Subject: 2 kW gearmotor for our dealers

We make drives for conveyor, packaging and gate builders and sell them through dealers. They keep asking for one compact unit that starts a heavy load and holds it when power fails. Please design a brushless DC planetary gearmotor with a holding brake. We expect to sell 2,000 a year.

Ratings: 2,000 W at the motor, 3,000 rpm, 16:1, so 94 N m at 187.5 rpm, with 281 N m for a few seconds at starts. With power off it must hold 94 N m. The shaft takes 1,630 N across it at the middle of the key and 1,420 N inward along it. Backlash should stay within 15 arc minutes. Full load lasts up to 20 minutes from cold, followed by a long rest, with no fan.

It bolts to machines already in the field: pilot 110 h7 by 4, four 9 mm holes on a 130 mm circle, shaft 25 h7 reaching 55 mm out, key 8 x 7 x 40, M10 end thread. Behind that face we have 420 mm of length and 140 mm square, except on one side, where the cables leave. One fitter lifts it, so 19 kg at most.

Dealers also stock the motor alone. It keeps the common 110 frame face (pilot 85, four M6 on 130, shaft 19 by 40) and must be exchangeable with hand tools.

Our driver supplies 310 V DC and 2,500 W, switches three phases from three Hall signals, reads a thermistor and has a 24 V brake output. Halls are dusty and get hosed near the machines: IP54 throughout, with protective earth to IEC 60034-1.

Factory cost should stay under 380 euros. We turn, mill, hob, broach, harden, grind round work, weld and wind coils. Regular suppliers cast, forge, extrude, stamp, mould, sinter, bend sheet and coat.

Regards,
Product manager, drives

# The design

**What the shaft and the teeth must carry**

The output sets the loads. At rated torque the motor gives 6.37 N m, and 6.37 x 16 x 0.92 = 94 N m if the gears reach 92% efficiency. At peak, 19.1 N m becomes 281.

One planetary stage can't give 16:1 with three planets. The ring would be 15 sun diameters and each planet 7, but the planet centres would lie only 6.93 apart. So I need two stages. An uneven split needs two kinds of sun and planet. Two equal stages of 1 + 90/30 = 4 need one ring of 90 teeth, and 30 teeth on every sun and planet. One hob then cuts all the suns and planets and one broach the ring for both stages, which serves the cost target.

Module 1 puts the ring's roots at 92.5 mm, which leaves room for case screws inside a 120 mm barrel. Each output pin carries 281 / (3 x 0.030) = 3,120 N at peak, or 1,560 N a mesh. With a 22 mm face, tooth bending is about 1,560 / (22 x 1 x 0.36) = 197 MPa. Case-hardened planet teeth, bent both ways, bear about 300. The input stage carries a quarter of the load, so 12 mm is enough, at 90 MPa.

Suns and planets are 16MnCr5, hobbed and case-hardened. Ground flanks would run quieter and closer, but would add an operation to eight gears in every unit. I leave the teeth as quenched and thin them instead, by 0.03 mm at the output, 0.04 at the input and 0.07 in the ring. The price is backlash. The output stage gives (0.10 + 0.06) / 2 = 0.08 mm at 30 mm radius, or 9.2 arc minutes. The input stage adds 2.7 after its reduction.

Side load matters to these teeth too. Two 6207 bearings stand 31 mm apart, and the load acts 38.5 mm ahead of the front one. That bearing sees 1,630 x 69.5 / 31 = 3,650 N, against a catalogue rating of about 25 kN. The shaft tilts in its bearings and pushes the planets sideways. Their mesh with the ring has 0.10 / (2 tan 20°) = 0.14 mm of radial room, and I estimate a shift of 0.08 mm cold and 0.12 at 80 °C, still to be tested.

The output shaft and its planet cage are one forging in 42CrMo4, turned, milled and ground. A bolted cage would need a joint for 281 N m. Both cages hold each pin at both ends, because a pin held at one end would lean under load and carry the tooth on its edge. At the keyway a 21 mm core remains, so peak torsion is about 16 x 281,000 / (π x 21³) = 155 MPa.

**The case as part of the gear train**

The ring is also the middle of the case. A separate ring inside a housing would cost diameter and another fit. It is 42CrMo4, turned and broached straight through. Its teeth take 281 - 19 = 262 N m at peak, and with the motor's own reaction of 19 the joint to the output housing carries the full 281. Eight M6 screws at 8 kN each hold 8 x 8,000 x 0.1 x 0.0525 = 336 N m by friction. One of them goes in dry to carry the earth, and the other seven would hold 294. The 0.1 is a guess for sealed faces, so the slip torque must be tested, and more dowels added to the single one there if it falls short. The rear joint sees only the motor's 19.1 N m and its weight, so four screws, good for 168, do there.

Both gearhead housings are round work with bearing seats, so they are turned from 6061 and then milled. Steel would weigh nearly three times as much, and one fitter has to lift the unit. Behind the flange the barrel necks down to 114 mm, which leaves 1.5 mm beside the heads of the M8 mounting screws.

**A motor that a dealer can take off**

The motor shaft could drive the first sun through a key. A key needs play to go together, and starts and reversals would hammer it. I clamp the plain 19 mm shaft in a slit hub, with a collar and one M6 screw that is reached through a plugged hole. At 13 kN the clamp gives about 2π x 13 kN x 0.1 x 9.5 mm = 78 N m, less what the sleeve's stiffness takes, against 19.1.

The clamped shaft is located by the motor's front bearing, so the hub's own bearing must not locate it again. That bearing slides 0.3 mm in its seat, and an O-ring stops it from creeping round. The first sun is pressed into the hub's nose, ahead of the bearing, so the tight fit doesn't swell the journal.

**Torque, heat and 310 volts**

The stator has 12 slots and the rotor 8 poles. The stack is 90 mm long with a 56 mm bore. At rated torque the shear on the 54 mm magnet surface is 6.37 / (2 x 0.000206 m³) = 15 kPa, moderate for a motor without a fan. Cogging repeats every 15 degrees. Skewed magnets would cost more, so I build the rotor from two packs of one lamination whose poles lie 3.75 degrees off its tab. Turning the rear pack over sets the two packs 7.5 degrees apart, half a period.

The body is extruded 6063, since ribs, bolt ports and the stator's groove all run lengthwise. A cast body would need draft along a bore that must be straight. It is shrunk on the stack with 0.09 mm. Aluminium outgrows steel by 0.0011 mm a degree on 100 mm, so the grip is gone some 80 degrees above room temperature. A film of epoxy, a nose in a groove and a snap ring hold the stack when it is hot.

The two shields carry hubs, bosses and cored rooms, most of which would be chips if milled. They are die-cast in A380 and machined at seats, faces, holes and threads. That means two tools to pay off, which is worthwhile only if sales hold for several years.

The slot liners stand 4 mm out of the iron, against the 3.2 mm of creepage that I allow for 310 V. A 130 °C thermistor in the winding lets the driver stop the motor.

**Holding the load**

A brake on the output would need 94 N m. On the motor shaft the gears help: a bought 24 V spring-applied brake of 8 N m holds 8 x 16 = 128 N m. It is 98 mm across and 30 long, and screws to the rear shield.

The bare brake is open at its rim, and water on the lining could let a load go. So I buy it with a rubber cover ring, 18 mm long. The ring grips the counter plate and 4.5 mm of the magnet body, clears the moving armature by 0.7 mm and ends short of the lead. Its front edge and the three screw heads are bedded on sealant. A cup over the whole brake would need a slot for the lead and would keep the heat in.

**Leads, building and service**

Two glands on one side take the power and Hall cables; the brake has its own lead. They end in M17, M12 and M8 plugs, which can't be swapped. Inside, the phase leads have a latching plug and enough slack to stand the rear shield off. The earth core has its own screw, and a second screw in a bare thread earths the anodised body. Anodising, paint and thread lock could break the path on to the gearhead. So one screw in each joint goes dry into a bare thread, with a serrated washer under its head that bites through the coat: a tie screw, a flange screw and one at each end of the ring.

The stator is wound and shrunk into the body. The rotor goes into the front shield, the body over it, then the rear shield and brake. The gearhead is built from the output end: bearings, shaft with planets, ring, first carrier, input housing. Motor and gearhead are joined last, flange screws first and clamp screw after them. To exchange a motor, a dealer first sets the load down, or takes it on a hoist if the motor is dead, since nothing else holds it once the brake is open, then lifts the plug, opens the brake with 24 V (or takes out its three screws and draws it back off its hub with its cover ring, which needs fresh sealant afterwards, as do the three screw heads), turns the shaft until the clamp screw lies under the hole, loosens it, takes out four screws and prises at the notch. The short flange screw carries the earth, so it goes back dry, with its serrated washer, into its own hole.

**Check against the brief**

- Torque and speed: 3,000 / 16 = 187.5 rpm, but whether the winding allows 3,000 at full load on 310 V must be worked out; 94 and 281 N m to be tested, since they rest on 92% efficiency.
- Supply: 310 V x 8.06 A = 2,500 W, which leaves no margin; to be tested. At peak torque the motor must stay below 2,500 / 19.1 = 131 rad/s, or 1,250 rpm, and lower still by its losses, which must be worked out: triple current makes nine times the copper loss. The Hall cable carries the three signals and the thermistor, and the brake has its own 24 V lead.
- Holding 94 N m: 128 with a dry lining; to be tested wet, in case water gets past the cover ring. It would slip under a 281 N m shock. Can a held load strike so hard? If so, the brake must be larger.
- Side and end loads: together about 0.56 x 3,650 + 1.5 x 1,420 = 4,200 N on the front bearing, well inside its rating; planet shift to be tested.
- Backlash: not shown. Tooth thinning gives 11.9 arc minutes, and the needle bearings' play, about 0.01 to 0.04 mm on each pin, adds 1.4 to 5.7, which can pass 15. The pins must be matched more closely to the needles; then to be measured on built units.
- Mounting face: met, except that the shaft is 35 mm across over the 5.5 mm next to the face, so this journal stands 1.5 mm beyond the pilot. Motor face: met, except that its shaft is 20 mm across over the 4 mm next to the face, for the bearing's circlip. Do the machines and gearheads in the field clear these two steps? If not, the bearings must move back, which lengthens the overhang; the planet shift must then be tested with them there.
- Length: met, 376 mm over the brake's screw heads, which leaves 44.
- Section: met, 122 mm square and 0.6 more over the access plug; the glands reach 75 mm from the centre on the cable side.
- Mass: about 16 kg by estimate, to be weighed.
- 20 minutes at full load: I estimate about 30; to be tested.
- IP54: to be tested on motor, gearhead and brake. The output shaft has only its bearing's seals and the motor's flange joint none; if water passes, they need a lip seal and an O-ring. The brake's rim is open from 3 to 13 mm behind the rear shield, and the cover ring closes it from 0 to 18; the brake's heat under the ring is to be tested too.
- Earth: provided, and carried across each joint of the case by one dry screw with a serrated washer; to be tested to the standard.
- Motor exchange with hand tools: met, but awkward. The brake has no hand release, so without 24 V it must be unscrewed before the clamp screw can be turned under its hole.
- 380 euros: not costed; quotes for 2,000 a year are needed before release. The shared ring, unground teeth and bought brake serve it.

Two weak spots remain. The output key sees 281 / 0.0125 = 22.5 kN at peak, about 234 MPa on its 3 x 32 mm flank, however short the start. Which hubs do dealers fit, and how many starts do they expect? The key must be worked out for both. The ring's flanks are softer than the planets' and will wear first; their life must be worked out, and the ring nitrided if it is too short.

design.py (build123d, millimetres) builds the pieces and their assembly, and ends with product, the parts list, where each made piece names the folder of its shop programs. Its other words: bodies: what moves as one, the first standing still; joins: how the copies of a body hold; joints: a tree, each at 0 in the pose drawn; stops: copies that meet at the end of a range; couples: gears, screws, belts and cables; springs: their two ends; cables: drawn only; order: each copy with the way it comes from, and how far; show: about six seconds of the product at work; stands: false if it is held, hung or bolted down; mounted: what a wall, door or bench holds; planet: wheels on a carrier; in_place: wound, tied or threaded where it sits; carries: the load of its use; yearly: how many are made in a year; spec: the ratings, loads, sizes and flows of such a product; drives: what moves each axis; tolerances: datums, sizes and fits that matter, by piece. Part 1 of 4:

FILE: design.py
"""2000 W, 310 V brushless gearmotor: frame 110 motor, two-stage 16:1 planetary gearhead, spring-applied brake.

Each piece is built about its own Z axis, which points from the output shaft toward the brake; its X axis points to the far side.
Turned outlines are lists of (diameter, z) from front to rear; a third number is a chamfer on that corner.
"""
import math

from build123d import *


# ---- Fits and standard sizes
PRESS = 0.03  # shaft over its bore
SEAT = 0.01  # a k5 journal or an m6 pin over its size
TIGHT = 0.02  # an N6 or N7 bore, or a P9 keyway, under the bought part that it grips
SLIP = 0.03  # the output pilot or a sleeve under its size
PLAY = 0.06  # a spigot under its recess
BOND = 0.06  # room for adhesive on a diameter
LEAD = 0.5  # lead-in chamfer
EDGE = 0.3  # broken edge
DRILL_POINT = 140
PITCH = {3: 0.5, 4: 0.7, 5: 0.8, 6: 1, 10: 1.5, 12: 1.5}  # ISO metric; M12 is the glands' fine thread
CLEARANCE = {3: 3.2, 4: 4.5, 5: 5.5, 6: 6.6, 8: 9}
COUNTERBORE = {5: 9.5, 6: 10.5}
CAP_HEAD = {4: (7, 3), 5: (8.5, 4), 6: (10, 5)}  # ISO 4762: head, key
PAN_HEAD = {3: (5.6, 2.4), 4: (8, 3.1)}  # ISO 7045: head, height
# DIN 471 and DIN 472: thickness, groove diameter, groove width, ring width, lug height, plier hole, gap
CIRCLIP = {15: (1, 14.3, 1.1, 2.2, 3.6, 1.7, 3.3), 20: (1.2, 19, 1.3, 2.6, 4, 2, 3.6), 30: (1.5, 28.6, 1.6, 3.5, 5, 2, 4.2), 35: (1.5, 33, 1.6, 3.9, 5.6, 2.5, 5),
           47: (1.75, 49.5, 1.85, 4.4, 6.4, 2.5, 7.3), 55: (2, 58, 2.15, 5, 6.8, 2.5, 7.8)}
# Sealed ball bearings, all of clearance C3, which their press fits need: bore, outside, width, balls
OUTPUT_BEARING = (35, 72, 17, 9)  # 6207
CARRIER_BEARING = (40, 52, 7, 22)  # 6808
HUB_BEARING = (30, 55, 13, 11)  # 6006
FRONT_BEARING = (20, 47, 14, 8)  # 6204
REAR_BEARING = (17, 40, 12, 8)  # 6203
BORE, OUTSIDE, WIDTH = 0, 1, 2
CREEP_CORD, CREEP_SQUEEZE, CREEP_GROOVE_W = 1.5, 0.2, 2  # an O-ring keeps a sliding bearing from turning

# ---- Output housing; z = 0 is the mounting face (size 120: pilot 110 h7, four M8 on 130)
FLANGE, FLANGE_CORNERS, FLANGE_T = 120, 160, 14.5
PILOT_D, PILOT_H = 110, 4
MOUNT_CIRCLE, MOUNT_SCREW = 130, 8
NECK_D, NECK_END, BARREL_D = 114, 36.5, 120  # an M8 x 30 cap screw passes the barrel, and its washer the neck
OUTPUT_HOUSING_L, RING_L = 46, 65
CASE_CIRCLE, CASE_SCREW, FRONT_SCREWS = 105, 6, 8
FRONT_SCREW_SEAT, FRONT_SCREW_L = 12, 45
SPIGOT_D, SPIGOT_L, SPIGOT_BORE = 94, 3, 86
DOWEL_D, DOWEL_L, DOWEL_DEPTH = 4, 12, 8
DOWEL_HOLE = DOWEL_D - SEAT  # in the ring gear; the dowel is a bought size, so its hole is reamed under
OUTPUT_BEARING_AT = -1
SPACER_L, SHOULDER_BORE = 14, 65  # the spacer is matched to the housing's shoulder
OUTPUT_SEAT, HUB_SEAT, FRONT_SEAT = OUTPUT_BEARING[OUTSIDE] - PRESS, HUB_BEARING[OUTSIDE], FRONT_BEARING[OUTSIDE] - TIGHT  # P7, H7 and N7
SPACER_AT = OUTPUT_BEARING_AT + OUTPUT_BEARING[WIDTH]
INNER_BEARING_AT = SPACER_AT + SPACER_L
JOURNAL_END = INNER_BEARING_AT + OUTPUT_BEARING[WIDTH]

# ---- Gears: two stages of 1 + 90 / 30 = 4 in one ring
MODULE, PRESSURE_ANGLE = 1, 20
OUTPUT_THIN, INPUT_THIN, RING_THIN = 0.03, 0.04, 0.07  # taken off each tooth, for run-out and the shaft's side load; backlash under 12 arc minutes
SUN_TEETH, PLANET_TEETH, PLANETS = 30, 30, 3
RING_TEETH = SUN_TEETH + 2 * PLANET_TEETH
STAGE_RATIO = 1 + RING_TEETH / SUN_TEETH
ORBIT = MODULE * (SUN_TEETH + PLANET_TEETH) / 2
SUN_TIP, PLANET_TIP = MODULE * (SUN_TEETH + 2), MODULE * (PLANET_TEETH + 2)
RING_BORE, RING_ROOT = 88.4, MODULE * (RING_TEETH + 2.5)
RING_THREAD = 14
OUTPUT_FACE, INPUT_FACE = 22, 12
PIN_D, NEEDLE_OD, NEEDLE_L = 10, 14, 10  # HK1010
NEEDLE_D, NEEDLE_COUNT, CUP_WALL = 1.5, 18, 0.5
PIN_HOLE, PLANET_BORE = PIN_D - 2 * TIGHT, NEEDLE_OD - TIGHT  # under the bought pin and cup
PIN_FLOOR, PIN_VENT, PIN_LEAD = 1.5, 5, 0.8  # each pin is pressed home on a floor in the front cheek
WASHER_OD, WASHER_T, END_PLAY = 24, 1, 0.1  # AS1024
WASHER_SEAT, WASHER_SINK = 24.3, 0.6  # a recess in each face of a planet centres its washer
CAGE_D, CAGE_BORE, WINDOW_D, WINDOW_AT = 78, 34, 80, 52.5
CHEEK_GAP = WASHER_T - WASHER_SINK + END_PLAY
OUTPUT_WINDOW, INPUT_WINDOW = (face + 2 * CHEEK_GAP for face in (OUTPUT_FACE, INPUT_FACE))

# ---- Output shaft with its planet cage (shaft 25 h7, DIN 6885 key, DIN 332 end thread)
SHAFT_D, SHAFT_L, COLLAR_OUT = 25, 55, 5.5
RELIEF_L, RELIEF_DEPTH = 2.5, 0.2  # the grinding wheel runs out here, before the collar
OUTPUT_KEY, OUTPUT_KEY_AT, OUTPUT_KEY_ANGLE = (8, 7, 40, 4), -31, 140  # width, height, length, depth in the shaft
END_SCREW, END_SINK, CENTRE_ANGLE = 10, 12, 60
END_THREAD = 22
SHOULDER_D, OUTPUT_CAGE_AT, OUTPUT_CAGE_END = 42, 48.5, 85.5
OUTPUT_WINDOW_AT, OUTPUT_PIN_L, CAGE_FLOOR = 56.5, 35, 54.5
BUTTON_D, BUTTON_HEAD, BUTTON_STEM, BUTTON_STEM_L = 20, 1.5, 10, 5  # leaves the second sun 0.5 of end play

# ---- Second sun and first carrier
SECOND_SUN_AT, SECOND_SUN_L, SECOND_SUN_BORE = 56.5, 37.5, 12
SPLINE_D, SPLINE_BORE = 30.5, 28.4
CARRIER_AT, CARRIER_CHEEK, CARRIER_L, INPUT_PIN_L = 86.5, 8, 27, 25
CARRIER_SHOULDER_D, CARRIER_SHOULDER_L = 43, 1.5
CARRIER_BEARING_AT = CARRIER_AT + CARRIER_L + CARRIER_SHOULDER_L

# ---- Input housing; z = 0 lies on the ring gear
INPUT_AT = OUTPUT_HOUSING_L + RING_L
INPUT_ROUND, INPUT_L, INPUT_SQUARE, INPUT_CORNERS = 31.5, 77, 122, 163
INPUT_CONE_END = INPUT_ROUND + (INPUT_CORNERS - BARREL_D) / 2  # 45 degrees
WEB_BORE, HUB_BEARING_Z, CHAMBER_D, CHAMBER_Z = 49, 14, 80, 34
HUB_FLOAT = 0.3  # the hub's bearing slides so far, since the motor's front bearing locates the clamped shaft
REAR_SCREW_SEAT, REAR_SCREW_L = 39, 50
ACCESS_Z, ACCESS_OFFSET, ACCESS_D = 46, 17.5, 16
PLUG_D, PLUG_T, PLUG_CROWN, PLUG_SINK, PLUG_SEAT_D = 19, 1.5, 0.3, 0.9, 20.5
PLUG_BEVEL = 0.8  # a blade goes through the gap round the head and under this bevel
PLUG_L, PLUG_LIP, UNDERCUT_D, UNDERCUT_L = 9, 1.2, 17.5, 6  # the plug's barbs catch behind the lip
NOTCH_OFFSET, NOTCH_W, NOTCH_DEPTH, NOTCH_L = -32.5, 10, 5, 14
AXIS_HEIGHT = INPUT_SQUARE / 2

# ---- First sun, input hub and clamp collar
FIRST_SUN_AT, FIRST_SUN_FACE, SUN_NECK_D, SUN_SHANK_D, SUN_SHANK_L = 95, 13, 22, 16, 14
SUN_PRESS, SUN_BAND = 0.05, [-0.005, 0.006]  # an x6 shank over its H7 socket; this fit alone carries the motor's torque
HUB_AT = INPUT_AT + HUB_BEARING_Z
HUB_NOSE, HUB_NOSE_D, HUB_JOURNAL_OUT = 16, 29, 4  # the sun is pressed into the nose, ahead of the bearing, and leaves the journal its size
HUB_SHOULDER_D, HUB_SHOULDER_END, HUB_WAIST_D, HUB_SLEEVE_D = 36, 17, 27, 24
HUB_L, HUB_BORE_Z, HUB_SLIT, HUB_SLIT_L = 40, 21, 1.5, 17
COLLAR_D, COLLAR_W, COLLAR_SLIT = 54, 14, 2
CLAMP_SCREW, CLAMP_SCREW_L, CLAMP_SEAT = 6, 25, 8
COLLAR_FLAT, COLLAR_FLAT_ANGLE = 23.3, 207  # from the axis; it balances slit, counterbore and screw
COLLAR_PIN, COLLAR_PIN_L, COLLAR_PIN_WALL, COLLAR_PIN_HOLE = 3, 16, 0.6, 3.3  # ISO 8752, tight in the collar and free in the hub's sleeve
COLLAR_PIN_Z, COLLAR_PIN_TIP = 4.5, 10  # off the collar's middle, so that it fits one way round only
COLLAR_AT = INPUT_AT + ACCESS_Z - COLLAR_W / 2

# ---- Motor face (frame 110: pilot 85, four screws on 130, shaft 19 x 40); z = 0 lies on the input housing
MOTOR_AT = INPUT_AT + INPUT_L
MOTOR_PILOT_D, MOTOR_PILOT_H = 85, 3
MOTOR_CIRCLE, MOTOR_SCREW = 130, 6
MOTOR_SCREW_L, MOTOR_THREAD = 30, 17
FLAT_WASHER, LOCK_WASHER = (6.4, 12, 1.6), (6.1, 9.9, 1.6)  # ISO 7089 and DIN 7980, M6: bore, outside, thickness
MOTOR_FLANGE, MOTOR_FLANGE_CORNERS, MOTOR_FLANGE_T, FRONT_SHIELD_L = 112, 152, 12, 17
FRONT_WEB, FRONT_HUB_D, FRONT_HUB_END, FRONT_LIP_BORE = 2, 54, 19.5, 40

# ---- Motor body and rear shield
FRAME, RECESS, RECESS_R, LUG_R = 110, 36, 8, 2.5
BODY_AT, BODY_L = MOTOR_AT + FRONT_SHIELD_L, 118
BAND, GROOVES, GROOVE_PITCH, GROOVE_W, GROOVE_DEPTH, RIB_R = 22, 5, 4.6, 2.8, 2, 0.5
FLUTES, FLUTE_FIRST, FLUTE_PITCH, FLUTE_W, FLUTE_DEPTH = 3, 44.5, 3.2, 2, 0.9
REGISTER_D, REGISTER_L, BODY_STEP_BORE = 104, 2, 98
TIE_AT, TIE_SCREW, TIE_SCREW_L, TIE_SINK, TIE_THREAD = (29.5, 48), 5, 140, 6, 11
REAR_AT, REAR_SHIELD_L = BODY_AT + BODY_L, 19
ROOM_D, REAR_FLOOR, REAR_HUB_D, REAR_HUB_TOP, REAR_SEAT_END, REAR_HOLE = 100, 15.5, 48, 2.5, 16, 24
CREEP_Z = 8
EARTH_TIE, EARTH_TIE_L, EARTH_TIE_THREAD, CONTACT_WASHER = 5, 25, 14, (5.3, 9, 0.6)  # the screw that earths the body, and its serrated washer
JOINT_WASHER, MOTOR_EARTH_L = (6.4, 10, 0.7), 25  # one dry screw with a serrated washer carries the earth across each joint
STOCK, DRAFT, CORE_DRAFT, CAST_R, CORE_R, CORE_PIN = 0.5, 1, 2, 1.5, 0.8, 4.8  # die casting
POCKET, POCKET_DEPTH, LUG_CORE_AT, LUG_CORE = (34.5, 40, 53.5), 9, (50.7, 22.5), 4  # cores that keep the walls even
BOARD_BOSS_D, BOSS_TOP, BRAKE_BOSS_D, BRAKE_BOSS_TOP, BRAKE_THREAD, BRAKE_CORE = 8.5, 2, 8, 3.5, 11.2, 7.5
EARTH_CIRCLE, EARTH_ANGLE, EARTH_HEADING, EARTH_BOSS_D, EARTH_BOSS_TOP = 84, 288, 30, 9, 8
EARTH_SCREW, EARTH_SCREW_L, EARTH_THREAD = 4, 8, 6.5
EARTH_WASHER, EARTH_LOCK_WASHER = (4.3, 9, 0.8), (4.1, 7.6, 0.9)  # ISO 7089 and DIN 127, M4
GLAND_THREAD, GLAND_Z, HALL_GLAND_Y, POWER_GLAND_Y = 12, 9.2, 8, -17  # M12 x 1.5 to EN 60423
GLAND_X, GLAND_SEAT_D, GLAND_DEPTH = 54.4, 16, 12  # spot faces for the glands' sealing rings
WAVE_OD, WAVE_ID, WAVE_T, WAVE_H = 39.6, 33.2, 0.5, 1.9

# ---- Stator: 12 slots
STATOR_D, STATOR_BORE, SHEET, LAMINATIONS, SLOTS = 100, 56, 0.5, 180, 12
STACK_AT, STACK_L = BODY_AT + 8, SHEET * LAMINATIONS
TOOTH_W, TOOTH_SHOE, TOOTH_ROOT, SLOT_MOUTH, PUNCH_R = 8.5, 30, 44, 3, 0.3
SHRINK, NOSE_W, NOSE_H, NOSE_PLAY = 0.09, 5, 0.8, 0.1  # the hot body shrinks on the stack over a film of epoxy, which also beds the nose
STACK_RING, STACK_RING_GAP, STACK_GROOVE_W = 3.2, 18, 3.3  # DIN 7993 B100, behind the stack
PEG_CIRCLE, PEG_HOLE, PEG_D, PEG_L = 93, 3, 2.8, 2.5
INSULATOR_D, INSULATOR_BORE, INSULATOR_T = 96.4, 56.6, 2
INNER_CHEEK, OUTER_CHEEK = (1.4, 11, 6.5), (1.8, 16, 10)  # thickness, width, height
LINER_T, LINER_OUT, SEPARATOR_OUT = 0.25, 4, 7  # the liner's overhang is the creepage to the iron; 310 V needs 3.2
SADDLE_R, SADDLE_WALL = 1.5, 2  # the wire turns over a rounded saddle on each tooth
SADDLE_TOP = LINER_OUT + SADDLE_R
LANE = 2.8  # left between two coils for the winding needle, and filled by a separator afterwards
FIRST_COIL, STAR_COIL = 9, 7  # counted from +X; U, V and W enter three coils in a row
SPLICE_R, SPLICE = 41, (3.6, 9, 3)  # width, length, height
PTC_R, PTC_SLOT, PTC_W, PTC_L = 41, 1, 4, 15

# ---- Rotor: 8 poles
POLES, CORE_D, CORE_BORE, CORE_HOLE, CORE_HOLE_CIRCLE = 8, 48, 22, 6, 33
TAB_W, TAB_DEPTH, TAB_PLAY, PIP_W, PIP_H = 5, 2, 0.1, 2.1, 1
MAGNET_T, MAGNET_ARC, MAGNET_ROWS, TAPE_T, TAPE_W = 3, 39.5, 4, 0.3, 20
PACKS, SKEW = 2, 360 / math.lcm(SLOTS, POLES) / 2  # the poles lie off the tab and the rear pack is turned over: half a cogging period between the two
MAGNET_L = STACK_L / MAGNET_ROWS
MOTOR_SHAFT_D, MOTOR_SHAFT_OUT, FRONT_JOURNAL_OUT, ROTOR_SHOULDER_D = 19, 40, 4, 26
END_RING_D, END_RING_T = 53, 4
SENSOR_HUB_BORE, SENSOR_HUB_L, SENSOR_BORE, SENSOR_T = 21, 17.5, 43, 3
HUB_FACE_D, HUB_RELIEF = 46, 0.8  # the hub bears on the core, never on the magnets
SET_SCREW, SET_SCREW_L, SET_SCREW_Z = 5, 10, 7
REAR_BEARING_AT = REAR_AT + REAR_SEAT_END - WAVE_H - REAR_BEARING[WIDTH]
STUB_D, STUB_KEY, STUB_TAIL = 15, (5, 5, 12, 3), 3
CENTRE_D = 4

# ---- Hall board
BOARD_D, BOARD_BORE, BOARD_T, BOARD_CIRCLE, BOARD_SCREW, BOARD_SCREW_L = 74, 42, 1.6, 64, 3, 8
BOARD_ANGLE, SENSOR_CIRCLE, SENSOR_ANGLE = 60, 48, -90
SOCKET_R, SOCKET_PITCH, SOCKET_L, SOCKET_H, SOCKET_EARS = 30, 2, 9.4, 6.4, 4  # Molex DuraClik
SOCKET_WALL, SOCKET_DEPTH, HOUSING_OUT = 0.8, 6, 2.5
HALL_SOCKET, PTC_SOCKET = (7, 10), (2, 225)  # pins, angle

# ---- Phase connector, on edge beside the board
PHASE_ANGLE, PHASE_R, PHASE_Z, PHASE_PITCH = 95, 41.2, 7.9, 4.2
PHASE_W, PHASE_T, PHASE_WALL, PHASE_SOCKET_L, PHASE_PLUG_L, PHASE_DEPTH = 13.8, 7, 0.8, 18, 10, 8
PHASE_EAR, PHASE_EAR_W, PHASE_EAR_T, PHASE_THREAD = (32.5, -4), 8, 2, 7
LATCH_W, LATCH_T, LATCH_BARB, LATCH_AT = 4, 1, 0.6, 3

# ---- Brake, bought as a unit; z = 0 lies on the rear shield
BRAKE_AT = REAR_AT + REAR_SHIELD_L
BRAKE_D, BRAKE_L, BRAKE_CIRCLE, BRAKE_ANGLE = 98, 30, 86, 27
PLATE_T, DISC_T, ARMATURE_T, AIR_GAP = 3, 6, 3.75, 0.25
YOKE_Z = PLATE_T + DISC_T + ARMATURE_T + AIR_GAP
SCREW_NOTCH, SPACER_D, SPACER_SCREW, SPACER_SCREW_L = 13, 8, 4, 20
BRAKE_SCREW, BRAKE_SCREW_L = 4, 40
DISC_D, PLATE_BORE, YOKE_BORE = 74, 40, 32
BRAKE_COIL_D, BRAKE_COIL_BORE, BRAKE_COIL_L = 72, 44, 13
SPRING_D, SPRING_WIRE, SPRING_TURNS, SPRING_POCKET = 7, 1.1, 7, 12  # 65 N each
BRAKE_HUB_Z, BRAKE_HUB_L, BRAKE_HUB_D, BRAKE_SPLINE_L, BRAKE_MODULE, BRAKE_TEETH = 1, 16, 24, 11, 1.5, 20
BRAKE_LEAD_ANGLE, BRAKE_LEAD_Z = 342, 21
CAP_L, CAP_T, CAP_TIGHT = 7, 1, 0.08  # a cup plug keeps fingers from the shaft's end
COVER_D, COVER_CLEAR_D, COVER_L = 102, 99.4, 18  # a rubber ring closes the brake's rim, inside the tie screws' counterbores and short of the lead

# ---- Leads and plugs
POWER_CABLE, HALL_CABLE, BRAKE_CABLE, POWER_CORE, HALL_CORE, LINK_WIRE = 6.3, 5, 4, 2.1, 1, 1.4
LOOP_Z, LOOP_RADII, PTC_LOOP_R = -3.5, (42.5, 44.8, 47.1), 38.8  # the slack of the leads lies between the coil heads and the rear shield
# Plugs: body, length, cable bore; the ring's thread, thread length, grip and length; the cup round the pins and its bore; pin, pin circle, pins on it, a middle pin
POWER_PLUG = (22, 56, 7), (17, 9, 22, 16), (14, 12), (1.5, 7, 4, False)  # M17
HALL_PLUG = (19, 55, 6.5), (12, 8.5, 20, 14), (10, 8.7), (0.8, 5.5, 7, True)  # M12 A to IEC 61076-2-101
BRAKE_PLUG = (12.5, 43, 5), (8, 6.5, 10, 11), (6.5, 5.6), (1, 3.4, 3, False)  # M8 A to IEC 61076-2-104
PLUGS_AT, POWER_PLUG_Y, HALL_PLUG_Y, BRAKE_PLUG_Y = 150, 105, 128, 82
# Glands; the sealing ring lies on z = 0, drawn squeezed
GLAND_IN, GLAND_OUT, GLAND_RING, GLAND_HEX, GLAND_HEX_TOP = 7, 21, 1, 15, 5
GLAND_NECK, GLAND_NECK_TOP, GLAND_SEAL, GLAND_SEAL_TOP, GLAND_BORE = 12.4, 13.9, 9.8, 19.5, 7
TERMINAL_W, TERMINAL_T, TERMINAL_L, TERMINAL_TUBE, TERMINAL_BORE, TERMINAL_CRIMP = 8, 1.6, 14, 4.2, 2.6, 7

# ---- Ratings; without a fan, full load lasts about 30 minutes from cold, and the thermistor in the winding then stops the driver
MOTOR_TORQUE, MOTOR_PEAK, MOTOR_RPM, EFFICIENCY = 6.37, 19.1, 3000, 0.92
RATIO = STAGE_RATIO**2

# ---- Turned outlines
OUTPUT_HOUSING_OUTSIDE = [
    (PILOT_D - SLIP, -PILOT_H, LEAD), (PILOT_D - SLIP, 0), (FLANGE_CORNERS, 0, EDGE), (FLANGE_CORNERS, FLANGE_T), (NECK_D, FLANGE_T), (NECK_D, NECK_END),
    (BARREL_D, NECK_END + (BARREL_D - NECK_D) / 2), (BARREL_D, OUTPUT_HOUSING_L, EDGE), (SPIGOT_D - PLAY, OUTPUT_HOUSING_L), (SPIGOT_D - PLAY, OUTPUT_HOUSING_L + SPIGOT_L, LEAD)]
OUTPUT_HOUSING_INSIDE = [
    (OUTPUT_SEAT, -PILOT_H, 2 * LEAD), (OUTPUT_SEAT, SPACER_AT), (SHOULDER_BORE, SPACER_AT), (SHOULDER_BORE, INNER_BEARING_AT),
    (OUTPUT_SEAT, INNER_BEARING_AT), (OUTPUT_SEAT, JOURNAL_END, LEAD), (SPIGOT_BORE, JOURNAL_END), (SPIGOT_BORE, OUTPUT_HOUSING_L + SPIGOT_L, EDGE)]

RING_OUTSIDE = [(BARREL_D, 0, EDGE), (BARREL_D, RING_L, EDGE)]
RING_INSIDE = [
    (SPIGOT_D, 0, LEAD), (SPIGOT_D, SPIGOT_L + LEAD), (RING_BORE, SPIGOT_L + LEAD, LEAD),
    (RING_BORE, RING_L - SPIGOT_L - LEAD, LEAD), (SPIGOT_D, RING_L - SPIGOT_L - LEAD), (SPIGOT_D, RING_L, LEAD)]

CARRIER_SEAT_Z = CARRIER_BEARING_AT - INPUT_AT
INPUT_HOUSING_OUTSIDE = [
    (SPIGOT_D - PLAY, -SPIGOT_L, LEAD), (SPIGOT_D - PLAY, 0), (BARREL_D, 0, EDGE), (BARREL_D, INPUT_ROUND), (INPUT_CORNERS, INPUT_CONE_END), (INPUT_CORNERS, INPUT_L)]
INPUT_HOUSING_INSIDE = [
    (SPIGOT_BORE, -SPIGOT_L, EDGE), (SPIGOT_BORE, CARRIER_SEAT_Z), (CARRIER_BEARING[OUTSIDE], CARRIER_SEAT_Z, LEAD), (CARRIER_BEARING[OUTSIDE], CARRIER_SEAT_Z + CARRIER_BEARING[WIDTH]),
    (WEB_BORE, CARRIER_SEAT_Z + CARRIER_BEARING[WIDTH]), (WEB_BORE, HUB_BEARING_Z), (HUB_SEAT, HUB_BEARING_Z), (HUB_SEAT, CHAMBER_Z, LEAD),
    (CHAMBER_D, CHAMBER_Z), (CHAMBER_D, INPUT_L - MOTOR_PILOT_H - 1), (MOTOR_PILOT_D, INPUT_L - MOTOR_PILOT_H - 1), (MOTOR_PILOT_D, INPUT_L, LEAD)]

OUTPUT_SHAFT_OUTSIDE = [
    (SHAFT_D - SEAT, -SHAFT_L, 2 * LEAD), (SHAFT_D - SEAT, -COLLAR_OUT, LEAD), (OUTPUT_BEARING[BORE] + SEAT, -COLLAR_OUT, LEAD), (OUTPUT_BEARING[BORE] + SEAT, JOURNAL_END),
    (SHOULDER_D, JOURNAL_END), (SHOULDER_D, OUTPUT_CAGE_AT), (CAGE_D, OUTPUT_CAGE_AT, LEAD), (CAGE_D, OUTPUT_CAGE_END, LEAD)]
RELIEF_D = SHAFT_D - 2 * RELIEF_DEPTH
SHAFT_RELIEF = [(SHAFT_D + 2 * EDGE, -COLLAR_OUT - RELIEF_L - 2 * LEAD), (RELIEF_D, -COLLAR_OUT - RELIEF_L + LEAD), (RELIEF_D, -COLLAR_OUT - LEAD - RELIEF_DEPTH), (SHAFT_D + 2 * LEAD, -COLLAR_OUT)]
OUTPUT_SHAFT_INSIDE = [(0, -SHAFT_L), (0, CAGE_FLOOR), (CAGE_BORE, CAGE_FLOOR), (CAGE_BORE, OUTPUT_CAGE_END, LEAD)]

SPACER_OUTSIDE = [(SHOULDER_D, 0, EDGE), (SHOULDER_D, SPACER_L, EDGE)]
SPACER_INSIDE = [(OUTPUT_BEARING[BORE] + 0.2, 0, EDGE), (OUTPUT_BEARING[BORE] + 0.2, SPACER_L, EDGE)]
BUTTON_OUTSIDE = [(BUTTON_STEM + PRESS, -BUTTON_STEM_L, LEAD), (BUTTON_STEM + PRESS, 0), (BUTTON_D, 0), (BUTTON_D, BUTTON_HEAD, EDGE)]

SPLINE_Z = CARRIER_AT - SECOND_SUN_AT
SECOND_SUN_OUTSIDE = [(SUN_TIP, 0, LEAD), (SUN_TIP, SPLINE_Z), (SPLINE_D + PRESS, SPLINE_Z), (SPLINE_D + PRESS, SECOND_SUN_L, LEAD)]
SECOND_SUN_INSIDE = [(SECOND_SUN_BORE, 0, LEAD), (SECOND_SUN_BORE, SECOND_SUN_L, LEAD)]

CARRIER_END = CARRIER_L + CARRIER_SHOULDER_L + CARRIER_BEARING[WIDTH]
CARRIER_OUTSIDE = [
    (CAGE_D, 0, LEAD), (CAGE_D, CARRIER_L, LEAD), (CARRIER_SHOULDER_D, CARRIER_L), (CARRIER_SHOULDER_D, CARRIER_L + CARRIER_SHOULDER_L),
    (CARRIER_BEARING[BORE] + SEAT, CARRIER_L + CARRIER_SHOULDER_L), (CARRIER_BEARING[BORE] + SEAT, CARRIER_END, LEAD)]
CARRIER_INSIDE = [(SPLINE_BORE, 0, LEAD), (SPLINE_BORE, CARRIER_CHEEK), (CAGE_BORE, CARRIER_CHEEK), (CAGE_BORE, CARRIER_END, LEAD)]

SUN_NECK_END = HUB_AT - HUB_NOSE - FIRST_SUN_AT
FIRST_SUN_OUTSIDE = [
    (SUN_TIP, 0, LEAD), (SUN_TIP, FIRST_SUN_FACE, LEAD), (SUN_NECK_D, FIRST_SUN_FACE, LEAD), (SUN_NECK_D, SUN_NECK_END),
    (SUN_SHANK_D + SUN_PRESS, SUN_NECK_END, EDGE), (SUN_SHANK_D + SUN_PRESS, SUN_NECK_END + SUN_SHANK_L, LEAD)]

HUB_OUTSIDE = [
    (HUB_NOSE_D, -HUB_NOSE, LEAD), (HUB_NOSE_D, -HUB_JOURNAL_OUT - 2 * LEAD), (HUB_BEARING[BORE] + SEAT, -HUB_JOURNAL_OUT),
    (HUB_BEARING[BORE] + SEAT, HUB_BEARING[WIDTH]), (HUB_SHOULDER_D, HUB_BEARING[WIDTH]), (HUB_SHOULDER_D, HUB_SHOULDER_END, EDGE),
    (HUB_WAIST_D, HUB_SHOULDER_END), (HUB_WAIST_D, COLLAR_AT - HUB_AT), (HUB_SLEEVE_D - SLIP, COLLAR_AT - HUB_AT), (HUB_SLEEVE_D - SLIP, HUB_L, LEAD)]
HUB_SOCKET_END, HUB_DRILL = SUN_SHANK_L + 1 - HUB_NOSE, SUN_SHANK_D - 1.5
HUB_INSIDE = [(SUN_SHANK_D, -HUB_NOSE, LEAD), (SUN_SHANK_D, HUB_SOCKET_END), (HUB_DRILL, HUB_SOCKET_END), (HUB_DRILL, HUB_BORE_Z), (MOTOR_SHAFT_D, HUB_BORE_Z), (MOTOR_SHAFT_D, HUB_L, LEAD)]
COLLAR_OUTSIDE = [(COLLAR_D, 0, LEAD), (COLLAR_D, COLLAR_W, LEAD)]
COLLAR_INSIDE = [(HUB_SLEEVE_D, 0, LEAD), (HUB_SLEEVE_D, COLLAR_W, LEAD)]

BODY_INSIDE = [(BODY_STEP_BORE, -REGISTER_L, EDGE), (BODY_STEP_BORE, STACK_AT - BODY_AT), (STATOR_D, STACK_AT - BODY_AT), (STATOR_D, BODY_L + REGISTER_L, LEAD)]

CORE_Z, REAR_JOURNAL_Z, STUB_Z = STACK_AT - MOTOR_AT, REAR_BEARING_AT - MOTOR_AT, BRAKE_AT + BRAKE_HUB_Z - MOTOR_AT
MOTOR_SHAFT_END = STUB_Z + BRAKE_HUB_L + STUB_TAIL
MOTOR_SHAFT_OUTSIDE = [
    (MOTOR_SHAFT_D - SEAT, -MOTOR_SHAFT_OUT, LEAD), (MOTOR_SHAFT_D - SEAT, -FRONT_JOURNAL_OUT), (FRONT_BEARING[BORE] + SEAT, -FRONT_JOURNAL_OUT + LEAD),
    (FRONT_BEARING[BORE] + SEAT, FRONT_BEARING[WIDTH]), (ROTOR_SHOULDER_D, FRONT_BEARING[WIDTH], EDGE), (ROTOR_SHOULDER_D, CORE_Z - END_RING_T, EDGE),
    (CORE_BORE - BOND, CORE_Z - END_RING_T), (CORE_BORE - BOND, CORE_Z + STACK_L - LEAD),
    (SENSOR_HUB_BORE + PRESS, CORE_Z + STACK_L), (SENSOR_HUB_BORE + PRESS, REAR_JOURNAL_Z, EDGE), (REAR_BEARING[BORE] + SEAT, REAR_JOURNAL_Z),
    (REAR_BEARING[BORE] + SEAT, STUB_Z, EDGE), (STUB_D - SEAT, STUB_Z), (STUB_D - SEAT, MOTOR_SHAFT_END, LEAD)]
CENTRE_DEPTH = CENTRE_D / 2 / math.tan(math.radians(CENTRE_ANGLE / 2))
MOTOR_SHAFT_INSIDE = [(CENTRE_D, -MOTOR_SHAFT_OUT), (0, CENTRE_DEPTH - MOTOR_SHAFT_OUT), (0, MOTOR_SHAFT_END - CENTRE_DEPTH), (CENTRE_D, MOTOR_SHAFT_END)]

END_RING_OUTSIDE = [(END_RING_D, 0, LEAD), (END_RING_D, END_RING_T, EDGE)]
END_RING_INSIDE = [(CORE_BORE, 0, LEAD), (CORE_BORE, END_RING_T, EDGE)]
SENSOR_SEAT_Z = SENSOR_HUB_L - SENSOR_T
SENSOR_HUB_OUTSIDE = [
    (HUB_FACE_D, 0), (HUB_FACE_D, HUB_RELIEF), (END_RING_D, HUB_RELIEF, EDGE), (END_RING_D, SENSOR_SEAT_Z, EDGE),
    (SENSOR_BORE - BOND, SENSOR_SEAT_Z), (SENSOR_BORE - BOND, SENSOR_HUB_L, EDGE)]
SENSOR_HUB_INSIDE = [(SENSOR_HUB_BORE, 0, LEAD), (SENSOR_HUB_BORE, SENSOR_HUB_L, EDGE)]


def planet_outlines(face):
    near, far = WASHER_SINK, face - WASHER_SINK
    return [(PLANET_TIP, 0, EDGE), (PLANET_TIP, face, EDGE)], [(WASHER_SEAT, 0), (WASHER_SEAT, near), (PLANET_BORE, near, EDGE), (PLANET_BORE, far, EDGE), (WASHER_SEAT, far), (WASHER_SEAT, face)]


def cage_waist(start, width):
    """A shallow groove round a cage, whose flanks lead the planets into their windows."""
    return [(CAGE_D + 2 * EDGE, start - LEAD - EDGE), (CAGE_D - 2 * LEAD, start), (CAGE_D - 2 * LEAD, start + width), (CAGE_D + 2 * EDGE, start + width + LEAD + EDGE)]


# ---- Patterns and sketches
def polar(radius, angle):
    return radius * math.cos(math.radians(angle)), radius * math.sin(math.radians(angle))


def turn(point, angle):
    c, s = polar(1, angle)
    return point[0] * c - point[1] * s, point[0] * s + point[1] * c


def circle_of(diameter, count, first=0):
    return [polar(diameter / 2, first + 360 * k / count) for k in range(count)]


MOUNT_HOLES = circle_of(MOUNT_CIRCLE, 4, 45)
FRONT_HOLES = circle_of(CASE_CIRCLE, FRONT_SCREWS, 180 / FRONT_SCREWS)
REAR_HOLES = circle_of(CASE_CIRCLE, 4, 45)
FRONT_DOWEL, REAR_DOWEL = circle_of(CASE_CIRCLE, 2)
PIN_HOLES = circle_of(2 * ORBIT, PLANETS)
MOTOR_HOLES = circle_of(MOTOR_CIRCLE, 4, 45)
TIE_HOLES = [turn(TIE_AT, 90 * k) for k in range(4)]
SPARE_HOLES = [(-x, y) for x, y in TIE_HOLES]
EARTH_TIE_HOLE = SPARE_HOLES[2]
LUG_CORES = [turn(p, 90 * k) for p in (LUG_CORE_AT, LUG_CORE_AT[::-1]) for k in range(4)]
BOARD_HOLES = circle_of(BOARD_CIRCLE, 3, BOARD_ANGLE)
BRAKE_HOLES = circle_of(BRAKE_CIRCLE, 3, BRAKE_ANGLE)
SPACER_HOLES = circle_of(BRAKE_CIRCLE, 3, BRAKE_ANGLE + 60)
SPRING_HOLES = circle_of(BRAKE_CIRCLE, 6, BRAKE_ANGLE + 30)
EARTH_HOLES = circle_of(EARTH_CIRCLE, 1, EARTH_ANGLE)
PEG_HOLES = circle_of(PEG_CIRCLE, 3)
PHASE_BOSS = turn(PHASE_EAR, PHASE_ANGLE)


def row(count, pitch):
    return [pitch * (k - (count - 1) / 2) for k in range(count)]


def on(points, z=0):
    return [(x, y, z) for x, y in points]


def chamfered(points):
    """The corners of a closed (diameter, z) outline, each chamfered one as two."""
    corners = []
    for before, (d, z, *size), after in zip(points[-1:] + points, points, points[1:] + points[:1]):
        for other in (before, after) if size else ():
            share = size[0] / math.hypot((other[0] - d) / 2, other[1] - z)
            corners.append((d + (other[0] - d) * share, z + (other[1] - z) * share))
        corners += [] if size else [(d, z)]
    return corners


def polygon_section(corners):
    with BuildSketch(Plane.XZ) as half:
        with BuildLine():
            Polyline([(d / 2, z) for d, z in chamfered(corners)], close=True)
        make_face()
    return half.sketch


def section(outside, inside=None):
    """Half section of a turned piece, to revolve about Z."""
    inside = inside or [(0, outside[0][1]), (0, outside[-1][1])]
    return polygon_section(outside + inside[::-1])


def ring_section(outside, inside, start, end):
    return section([(outside, start), (outside, end)], [(inside, start), (inside, end)])


def rounded_shape(corners):
    """A closed outline of (x, y) or (x, y, radius)."""
    with BuildSketch() as shape:
        with BuildLine():
            FilletPolyline([c[:2] for c in corners], radius=[c[2] if len(c) > 2 else 0 for c in corners], close=True)
        make_face()
    return shape.sketch


def circlip_groove(size, face, side):
    """Groove diameter, from and to, for a circlip that lies against a face; side is -1 before it, 1 behind."""
    _, diameter, width, *_ = CIRCLIP[size]
    return diameter, *sorted((face, face + side * width))


def groove_section(size, face, side):
    diameter, start, end = circlip_groove(size, face, side)
    return ring_section(size + 1, diameter, start, end) if diameter < size else ring_section(diameter, size - 1, start, end)


def creep_groove(bearing, z):
    """Groove diameter, from and to, for the O-ring round a sliding bearing."""
    return bearing[OUTSIDE] + 2 * CREEP_CORD * (1 - CREEP_SQUEEZE), z - CREEP_GROOVE_W / 2, z + CREEP_GROOVE_W / 2


def drill_depth(size, thread):
    return thread + 3 * PITCH[size]


def blind_hole(d, depth, thread=None, way=-1):
    """A drilled hole from z = 0 along way; with thread = (size, length), its mouth is tapped."""
    point = d / 2 / math.tan(math.radians(DRILL_POINT / 2))
    steps = [(thread[0], 0), (thread[0], thread[1]), (d, thread[1])] if thread else [(d, 0)]
    with BuildPart() as hole:
        revolve(section([(w, way * z) for w, z in steps + [(d, depth)]], [(0, 0), (0, way * (depth + point))]), Axis.Z)
    return hole.part


def tapped_hole(size, length, way=-1):
    return blind_hole(size - PITCH[size], drill_depth(size, length), (size, length), way)


def flank(teeth, module, radius, thin):
    """Half the angle that an involute tooth spans at a radius."""
    pitch, alpha = module * teeth / 2, math.radians(PRESSURE_ANGLE)
    here = math.acos(min(1, pitch * math.cos(alpha) / radius))
    return math.degrees((math.pi * module / 2 - thin) / (2 * pitch) + math.tan(alpha) - alpha - math.tan(here) + here)


def gear_shape(teeth, module, tip, root, thin):
    """Involute teeth, one of them on +X; roots under the base circle are rounded. A negative thin gives the room for inner teeth."""
    low = max(root, module * teeth * math.cos(math.radians(PRESSURE_ANGLE))) / 2
    radii, step = (low, (2 * low + tip / 2) / 3, tip / 2), 360 / teeth
    spans = [flank(teeth, module, r, thin) for r in radii]
    rise, fall = ([polar(r, side * a) for r, a in zip(radii, spans)] for side in (-1, 1))
    with BuildLine() as tooth:
        ThreePointArc(rise)
        ThreePointArc(rise[-1], polar(tip / 2, 0), fall[-1])
        ThreePointArc(fall)
        ThreePointArc(fall[0], polar(root / 2, step / 2), polar(low, step - spans[0]))
    with BuildSketch() as shape:
        make_face([edge.rotate(Axis.Z, k * step) for k in range(teeth) for edge in tooth.edges()])
    return shape.sketch


def hobbed_shape(teeth, thin):
    return gear_shape(teeth, MODULE, MODULE * (teeth + 2.2), MODULE * (teeth - 2.5), thin)


RING_FORM = (RING_TEETH, MODULE, RING_ROOT, RING_BORE - 0.2, -RING_THIN)
SPLINE_FORM = (SUN_TEETH, MODULE, SPLINE_D, SPLINE_BORE - 0.2, OUTPUT_THIN)  # broached to the sun's own tooth, so without play


def key_plane(shaft, key, z):
    """The floor of a keyway on the +X side of a shaft."""
    return Plane((shaft / 2 - key[3], 0, z), x_dir=(0, 0, 1), z_dir=(1, 0, 0))


def frame_corners(ribbed=False):
    """The motor's outline, a square with recessed corners; the body has grooves on each side of a smooth band and flutes in the recesses."""
    half = FRAME / 2
    eighth = []
    for k in range(GROOVES * ribbed):
        y = BAND / 2 + k * GROOVE_PITCH
        eighth += [(half, y, RIB_R), (half - GROOVE_DEPTH, y, 2 * RIB_R), (half - GROOVE_DEPTH, y + GROOVE_W, 2 * RIB_R), (half, y + GROOVE_W, RIB_R)]
    eighth.append((half, RECESS, LUG_R))
    for k in reversed(range(FLUTES * ribbed)):
        x = FLUTE_FIRST + k * FLUTE_PITCH
        eighth += [(x + FLUTE_W / 2, RECESS, RIB_R), (x, RECESS - FLUTE_DEPTH, RIB_R), (x - FLUTE_W / 2, RECESS, RIB_R)]
    quarter = eighth + [(RECESS, RECESS, RECESS_R - ribbed)] + [(y, x, r) for x, y, r in eighth[::-1]]
    return [(*turn(c, 90 * k), c[2]) for k in range(4) for c in quarter]


def slot_corners(inset=0, mouth=STATOR_BORE / 2 - 2):
    """One stator slot, between the tooth on +X and the next, from one side of its mouth to the other; without a mouth, it is closed behind the shoes."""
    half = 180 / SLOTS
    middle = lambda u: (u, u * math.tan(math.radians(half)))
    lip = lambda u: (u, middle(u)[1] - SLOT_MOUTH / 2 / math.cos(math.radians(half)))
    shoe, root, side = TOOTH_SHOE + inset, TOOTH_ROOT - inset, TOOTH_W / 2 + inset
    wall = ([lip(mouth), lip(shoe)] if mouth else []) + [(shoe, side), (root, side)]
    return wall + [middle(root)] + [turn((u, -v), 2 * half) for u, v in wall[::-1]] + ([] if mouth else [middle(shoe)])


def slot_punch():
    return [(*c, PUNCH_R) for c in slot_corners()]


# ---- Gearhead
def make_output_housing():
    with BuildPart() as housing:
        revolve(section(OUTPUT_HOUSING_OUTSIDE, OUTPUT_HOUSING_INSIDE), Axis.Z)
        with BuildSketch():
            Circle(FLANGE_CORNERS)
            Rectangle(FLANGE, FLANGE, mode=Mode.SUBTRACT)
        extrude(amount=FLANGE_T, mode=Mode.SUBTRACT)
        with BuildSketch(Plane.XZ):  # the flats' front edges are broken
            Polygon((FLANGE / 2 - EDGE, 0), (FLANGE / 2, 0), (FLANGE / 2, EDGE), align=None)
        edge = extrude(amount=FLANGE / 2, both=True, mode=Mode.PRIVATE)
        with PolarLocations(0, 4):
            add(edge, mode=Mode.SUBTRACT)
        with Locations(Plane.XY.rotated((180, 0, 0))), Locations(MOUNT_HOLES):
            CounterSinkHole(CLEARANCE[MOUNT_SCREW] / 2, CLEARANCE[MOUNT_SCREW] / 2 + EDGE, FLANGE_T, 90)
        with Locations(Plane.XY.offset(-PILOT_H).rotated((180, 0, 0))), Locations(FRONT_HOLES):
            CounterBoreHole(CLEARANCE[CASE_SCREW] / 2, COUNTERBORE[CASE_SCREW] / 2, PILOT_H + FRONT_SCREW_SEAT)
        with Locations((*FRONT_DOWEL, OUTPUT_HOUSING_L)):
            add(blind_hole(DOWEL_D, DOWEL_DEPTH), mode=Mode.SUBTRACT)
    return housing.part


def make_ring_gear():
    with BuildPart() as ring:
        revolve(section(RING_OUTSIDE, RING_INSIDE), Axis.Z)
        extrude(gear_shape(*RING_FORM), RING_L, dir=(0, 0, 1), mode=Mode.SUBTRACT)
        for holes, dowel, z, way in ((FRONT_HOLES, FRONT_DOWEL, 0, 1), (REAR_HOLES, REAR_DOWEL, RING_L, -1)):
            with Locations(on(holes, z)):
                add(tapped_hole(CASE_SCREW, RING_THREAD, way), mode=Mode.SUBTRACT)
            with Locations((*dowel, z)):
                add(blind_hole(DOWEL_HOLE, DOWEL_DEPTH, way=way), mode=Mode.SUBTRACT)
    return ring.part


HUB_CLIP_Z, HUB_CREEP_Z = HUB_BEARING_Z + HUB_BEARING[WIDTH] + HUB_FLOAT, HUB_BEARING_Z + HUB_BEARING[WIDTH] / 2
HUB_CREEP_GROOVE = creep_groove(HUB_BEARING, HUB_CREEP_Z)


def make_input_housing():
    with BuildPart() as housing:
        revolve(section(INPUT_HOUSING_OUTSIDE, INPUT_HOUSING_INSIDE), Axis.Z)
        revolve(groove_section(HUB_BEARING[OUTSIDE], HUB_CLIP_Z, 1), Axis.Z, mode=Mode.SUBTRACT)
        revolve(ring_section(HUB_CREEP_GROOVE[0], WEB_BORE, *HUB_CREEP_GROOVE[1:]), Axis.Z, mode=Mode.SUBTRACT)
        with BuildSketch():
            Circle(INPUT_CORNERS)
            Rectangle(INPUT_SQUARE, INPUT_SQUARE, mode=Mode.SUBTRACT)
        extrude(amount=INPUT_L, mode=Mode.SUBTRACT)
        with Locations(on(REAR_HOLES, INPUT_L)):
            CounterBoreHole(CLEARANCE[CASE_SCREW] / 2, COUNTERBORE[CASE_SCREW] / 2, INPUT_L - REAR_SCREW_SEAT)
        with Locations(on(MOTOR_HOLES, INPUT_L)):
            add(tapped_hole(MOTOR_SCREW, MOTOR_THREAD), mode=Mode.SUBTRACT)
        with Locations(REAR_DOWEL):
            add(blind_hole(DOWEL_D, DOWEL_DEPTH, way=1), mode=Mode.SUBTRACT)
        for d, sunk, deep in ((ACCESS_D, 0, INPUT_SQUARE / 2), (PLUG_SEAT_D, 0, PLUG_SINK), (UNDERCUT_D, PLUG_SINK + PLUG_LIP, UNDERCUT_L)):  # the key reaches the clamp screw through here
            with BuildSketch(Plane((ACCESS_OFFSET, INPUT_SQUARE / 2 - sunk, ACCESS_Z), z_dir=(0, -1, 0))):
                Circle(d / 2)
            extrude(amount=deep, mode=Mode.SUBTRACT)
        with BuildSketch(Plane.XY.offset(INPUT_L)):  # a blade prises the motor off here
            with Locations((NOTCH_OFFSET, INPUT_SQUARE / 2)):
                RectangleRounded(NOTCH_W, 2 * NOTCH_L, NOTCH_W / 2 - 1)
        extrude(amount=-NOTCH_DEPTH, mode=Mode.SUBTRACT)
    return housing.part


def cage_windows(start, width):
    """Three windows, cut by a side mill, that leave three posts between the cheeks."""
    with BuildPart() as windows:
        with BuildSketch(Plane.XY.offset(start)):
            with PolarLocations(WINDOW_AT, PLANETS):
                Circle(WINDOW_D / 2)
        extrude(amount=width)
        revolve(polygon_section(cage_waist(start, width)), Axis.Z)
    return windows.part


def pin_holes(front, rear):
    """Through a cage's rear cheek and down to a vented floor in its front cheek."""
    with BuildPart() as holes:
        for d, start in ((PIN_HOLE, front + PIN_FLOOR), (PIN_VENT, front)):
            with BuildSketch(Plane.XY.offset(start)):
                with Locations(PIN_HOLES):
                    Circle(d / 2)
            extrude(amount=rear - start)
    return holes.part

def make_output_shaft():
    with BuildPart() as shaft:
        revolve(section(OUTPUT_SHAFT_OUTSIDE, OUTPUT_SHAFT_INSIDE), Axis.Z)
        revolve(groove_section(OUTPUT_BEARING[BORE], OUTPUT_BEARING_AT, -1), Axis.Z, mode=Mode.SUBTRACT)
        revolve(polygon_section(SHAFT_RELIEF), Axis.Z, mode=Mode.SUBTRACT)
        add(cage_windows(OUTPUT_WINDOW_AT, OUTPUT_WINDOW), mode=Mode.SUBTRACT)
        add(pin_holes(OUTPUT_CAGE_AT, OUTPUT_CAGE_END), mode=Mode.SUBTRACT)
        with Locations((0, 0, CAGE_FLOOR)):
            add(blind_hole(BUTTON_STEM, BUTTON_STEM_L + 2), mode=Mode.SUBTRACT)
        with Locations((0, 0, -SHAFT_L)):
            add(tapped_hole(END_SCREW, END_THREAD, 1), mode=Mode.SUBTRACT)
            Cone(END_SINK / 2, 0, END_SINK / 2 / math.tan(math.radians(CENTRE_ANGLE / 2)), align=(Align.CENTER, Align.CENTER, Align.MIN), mode=Mode.SUBTRACT)
        with BuildSketch(key_plane(SHAFT_D, OUTPUT_KEY, OUTPUT_KEY_AT)):
            SlotOverall(OUTPUT_KEY[2], OUTPUT_KEY[0] - TIGHT)
        extrude(amount=OUTPUT_KEY[1], mode=Mode.SUBTRACT)
    return shaft.part


def make_first_carrier():
    with BuildPart() as carrier:
        revolve(section(CARRIER_OUTSIDE, CARRIER_INSIDE), Axis.Z)
        add(cage_windows(CARRIER_CHEEK, INPUT_WINDOW), mode=Mode.SUBTRACT)
        extrude(gear_shape(*SPLINE_FORM), CARRIER_CHEEK, dir=(0, 0, 1), mode=Mode.SUBTRACT)
        add(pin_holes(0, CARRIER_L), mode=Mode.SUBTRACT)
    return carrier.part


def hobbed(outside, inside, teeth, face, thin):
    with BuildPart() as gear:
        revolve(section(outside, inside), Axis.Z)
        with BuildSketch():
            Circle(MODULE * teeth)
            add(hobbed_shape(teeth, thin), mode=Mode.SUBTRACT)
        extrude(amount=face, mode=Mode.SUBTRACT)
    return gear.part


def make_output_planet():
    return hobbed(*planet_outlines(OUTPUT_FACE), PLANET_TEETH, OUTPUT_FACE, OUTPUT_THIN)


def make_input_planet():
    return hobbed(*planet_outlines(INPUT_FACE), PLANET_TEETH, INPUT_FACE, INPUT_THIN)


def make_second_sun():
    """Its rear end is topped to a spline, which is pressed into the first carrier."""
    return hobbed(SECOND_SUN_OUTSIDE, SECOND_SUN_INSIDE, SUN_TEETH, SECOND_SUN_L, OUTPUT_THIN)


def make_first_sun():
    return hobbed(FIRST_SUN_OUTSIDE, None, SUN_TEETH, FIRST_SUN_FACE, INPUT_THIN)


def turned(outside, inside=None):
    with BuildPart() as piece:
        revolve(section(outside, inside), Axis.Z)
    return piece.part


def make_bearing_spacer():
    return turned(SPACER_OUTSIDE, SPACER_INSIDE)


def make_thrust_button():
    return turned(BUTTON_OUTSIDE)


def make_input_hub():
    with BuildPart() as hub:
        revolve(section(HUB_OUTSIDE, HUB_INSIDE), Axis.Z)
        revolve(groove_section(HUB_BEARING[BORE], 0, -1), Axis.Z, mode=Mode.SUBTRACT)
        with BuildSketch(Plane.XY.offset(HUB_L)):
            Rectangle(HUB_SHOULDER_D, HUB_SLIT)
        extrude(amount=-HUB_SLIT_L, mode=Mode.SUBTRACT)
        with BuildSketch(Plane((0, 0, COLLAR_AT + COLLAR_PIN_Z - HUB_AT), z_dir=(0, 1, 0))):
            Circle(COLLAR_PIN_HOLE / 2)
        extrude(amount=HUB_SLEEVE_D, mode=Mode.SUBTRACT)
    return hub.part


def make_clamp_collar():
    with BuildPart() as collar:
        revolve(section(COLLAR_OUTSIDE, COLLAR_INSIDE), Axis.Z)
        with BuildSketch():
            Rectangle(COLLAR_D, COLLAR_SLIT, align=(Align.MIN, Align.CENTER))
            with PolarLocations(COLLAR_FLAT, 1, COLLAR_FLAT_ANGLE):
                Rectangle(COLLAR_D, COLLAR_D, align=(Align.MIN, Align.CENTER))
        extrude(amount=COLLAR_W, mode=Mode.SUBTRACT)
        with BuildSketch(Plane((0, 0, COLLAR_PIN_Z), z_dir=(0, 1, 0))):
            Circle(COLLAR_PIN / 2)
        extrude(amount=COLLAR_D, mode=Mode.SUBTRACT)
        for d, start, way in ((COUNTERBORE[CLAMP_SCREW], CLAMP_SEAT, 1), (CLEARANCE[CLAMP_SCREW], 0, 1), (CLAMP_SCREW, 0, -1)):
            with BuildSketch(Plane((ACCESS_OFFSET, start, COLLAR_W / 2), z_dir=(0, way, 0))):
                Circle(d / 2)
            extrude(amount=COLLAR_D / 2, mode=Mode.SUBTRACT)
    return collar.part


# ---- Motor
def core_room(outside, hub, mouth, floor):
    """Half section of the drafted ring that a die's core leaves between wall and hub."""
    lean = abs(floor - mouth) * math.tan(math.radians(CORE_DRAFT))
    with BuildSketch(Plane.XZ) as room:
        add(rounded_shape([(outside / 2, mouth), (outside / 2 - lean, floor, CAST_R), (hub / 2 + lean, floor, CAST_R), (hub / 2, mouth)]))
    return room.sketch


def drafted_pin(d, start, end, tip=0, root=0):
    """A boss or cored hole, d across at start, that narrows toward end, with radii at its tip and at its root."""
    narrow = d / 2 - abs(end - start) * math.tan(math.radians(CORE_DRAFT))
    sunk = start - math.copysign(EDGE, end - start)
    foot = [(0, sunk), (d / 2 + root + EDGE, sunk), (d / 2 + root + EDGE, start)] if root else [(0, start)]
    with BuildPart() as pin:
        revolve(Plane.XZ * rounded_shape(foot + [(d / 2, start, root), (narrow, end, tip), (0, end)]), Axis.Z)
    return pin.part


def front_shield_casting():
    top, seat = FRONT_SHIELD_L + STOCK, FRONT_BEARING[OUTSIDE] - 2 * STOCK
    with BuildPart() as casting:
        with BuildSketch(Plane.XY.offset(MOTOR_FLANGE_T)) as flange:
            Rectangle(MOTOR_FLANGE, MOTOR_FLANGE)
            Circle(MOTOR_FLANGE_CORNERS / 2, mode=Mode.INTERSECT)
            fillet(flange.vertices(), CAST_R)
        extrude(amount=-MOTOR_FLANGE_T - STOCK, taper=DRAFT)
        with BuildSketch(Plane.XY.offset(MOTOR_FLANGE_T)):
            add(rounded_shape(frame_corners()))
        extrude(amount=top - MOTOR_FLANGE_T, taper=DRAFT)
        ledge = casting.faces().filter_by(Plane.XY).sort_by(Axis.Z)[1]
        fillet(ledge.inner_wires()[0].edges(), CORE_R)
        add(drafted_pin(MOTOR_PILOT_D + 3 * STOCK, -STOCK, -MOTOR_PILOT_H - STOCK, root=CORE_R))
        revolve(core_room(ROOM_D, FRONT_HUB_D, top, FRONT_WEB), Axis.Z, mode=Mode.SUBTRACT)
        add(drafted_pin(FRONT_HUB_D, top, FRONT_HUB_END + STOCK))
        add(drafted_pin(seat, FRONT_HUB_END + STOCK, STOCK, CORE_R), mode=Mode.SUBTRACT)
        add(drafted_pin(FRONT_LIP_BORE - 2 * STOCK, STOCK, -MOTOR_PILOT_H - STOCK), mode=Mode.SUBTRACT)
        with BuildSketch(Plane.XY.offset(-STOCK)):  # pockets in the mounting face, between the bosses
            near, far, end = POCKET
            with PolarLocations(0, 4):
                add(rounded_shape([(*c, CAST_R) for c in ((far, near), (end, near), (end, far), (far, far), (far, end), (near, end), (near, far))]))
        extrude(amount=POCKET_DEPTH, taper=CORE_DRAFT, mode=Mode.SUBTRACT)
        fillet(casting.edges(Select.LAST).group_by(Axis.Z)[-1], CORE_R)
        with Locations(LUG_CORES):
            add(drafted_pin(LUG_CORE, -STOCK, POCKET_DEPTH, CORE_R), mode=Mode.SUBTRACT)
        with Locations(MOTOR_HOLES):
            add(drafted_pin(CLEARANCE[MOTOR_SCREW] - STOCK, -STOCK, MOTOR_FLANGE_T), mode=Mode.SUBTRACT)
        with Locations(SPARE_HOLES):
            add(drafted_pin(CORE_PIN, top, FRONT_WEB + 1, CORE_R), mode=Mode.SUBTRACT)
        with Locations(TIE_HOLES):
            add(drafted_pin(TIE_SCREW - PITCH[TIE_SCREW] - STOCK, top, FRONT_SHIELD_L - TIE_THREAD, CORE_R), mode=Mode.SUBTRACT)
    return casting.part


FRONT_SHIELD_FACE = [(MOTOR_PILOT_D - PLAY, -MOTOR_PILOT_H, LEAD), (MOTOR_PILOT_D - PLAY, 0), (MOTOR_FLANGE_CORNERS + 2, 0), (MOTOR_FLANGE_CORNERS + 2, FRONT_SHIELD_L)]
FRONT_SHIELD_REGISTER = [(REGISTER_D, FRONT_SHIELD_L, LEAD), (REGISTER_D, FRONT_SHIELD_L - REGISTER_L - LEAD)]
FRONT_SHIELD_INSIDE = [(FRONT_LIP_BORE, -MOTOR_PILOT_H, EDGE), (FRONT_LIP_BORE, 0), (FRONT_SEAT, 0), (FRONT_SEAT, FRONT_HUB_END, LEAD)]


def make_front_shield():
    free = (ROOM_D + FRONT_HUB_D) / 2
    with BuildPart() as shield:
        add(front_shield_casting())
        revolve(section(FRONT_SHIELD_FACE + FRONT_SHIELD_REGISTER + [(free, FRONT_SHIELD_REGISTER[-1][1]), (free, FRONT_HUB_END)], FRONT_SHIELD_INSIDE), Axis.Z, mode=Mode.INTERSECT)
        revolve(groove_section(FRONT_BEARING[OUTSIDE], FRONT_BEARING[WIDTH], 1), Axis.Z, mode=Mode.SUBTRACT)
        with Locations(MOTOR_HOLES):
            Hole(CLEARANCE[MOTOR_SCREW] / 2)
        with Locations(on(TIE_HOLES, FRONT_SHIELD_L)):
            add(tapped_hole(TIE_SCREW, TIE_THREAD), mode=Mode.SUBTRACT)
    return shield.part
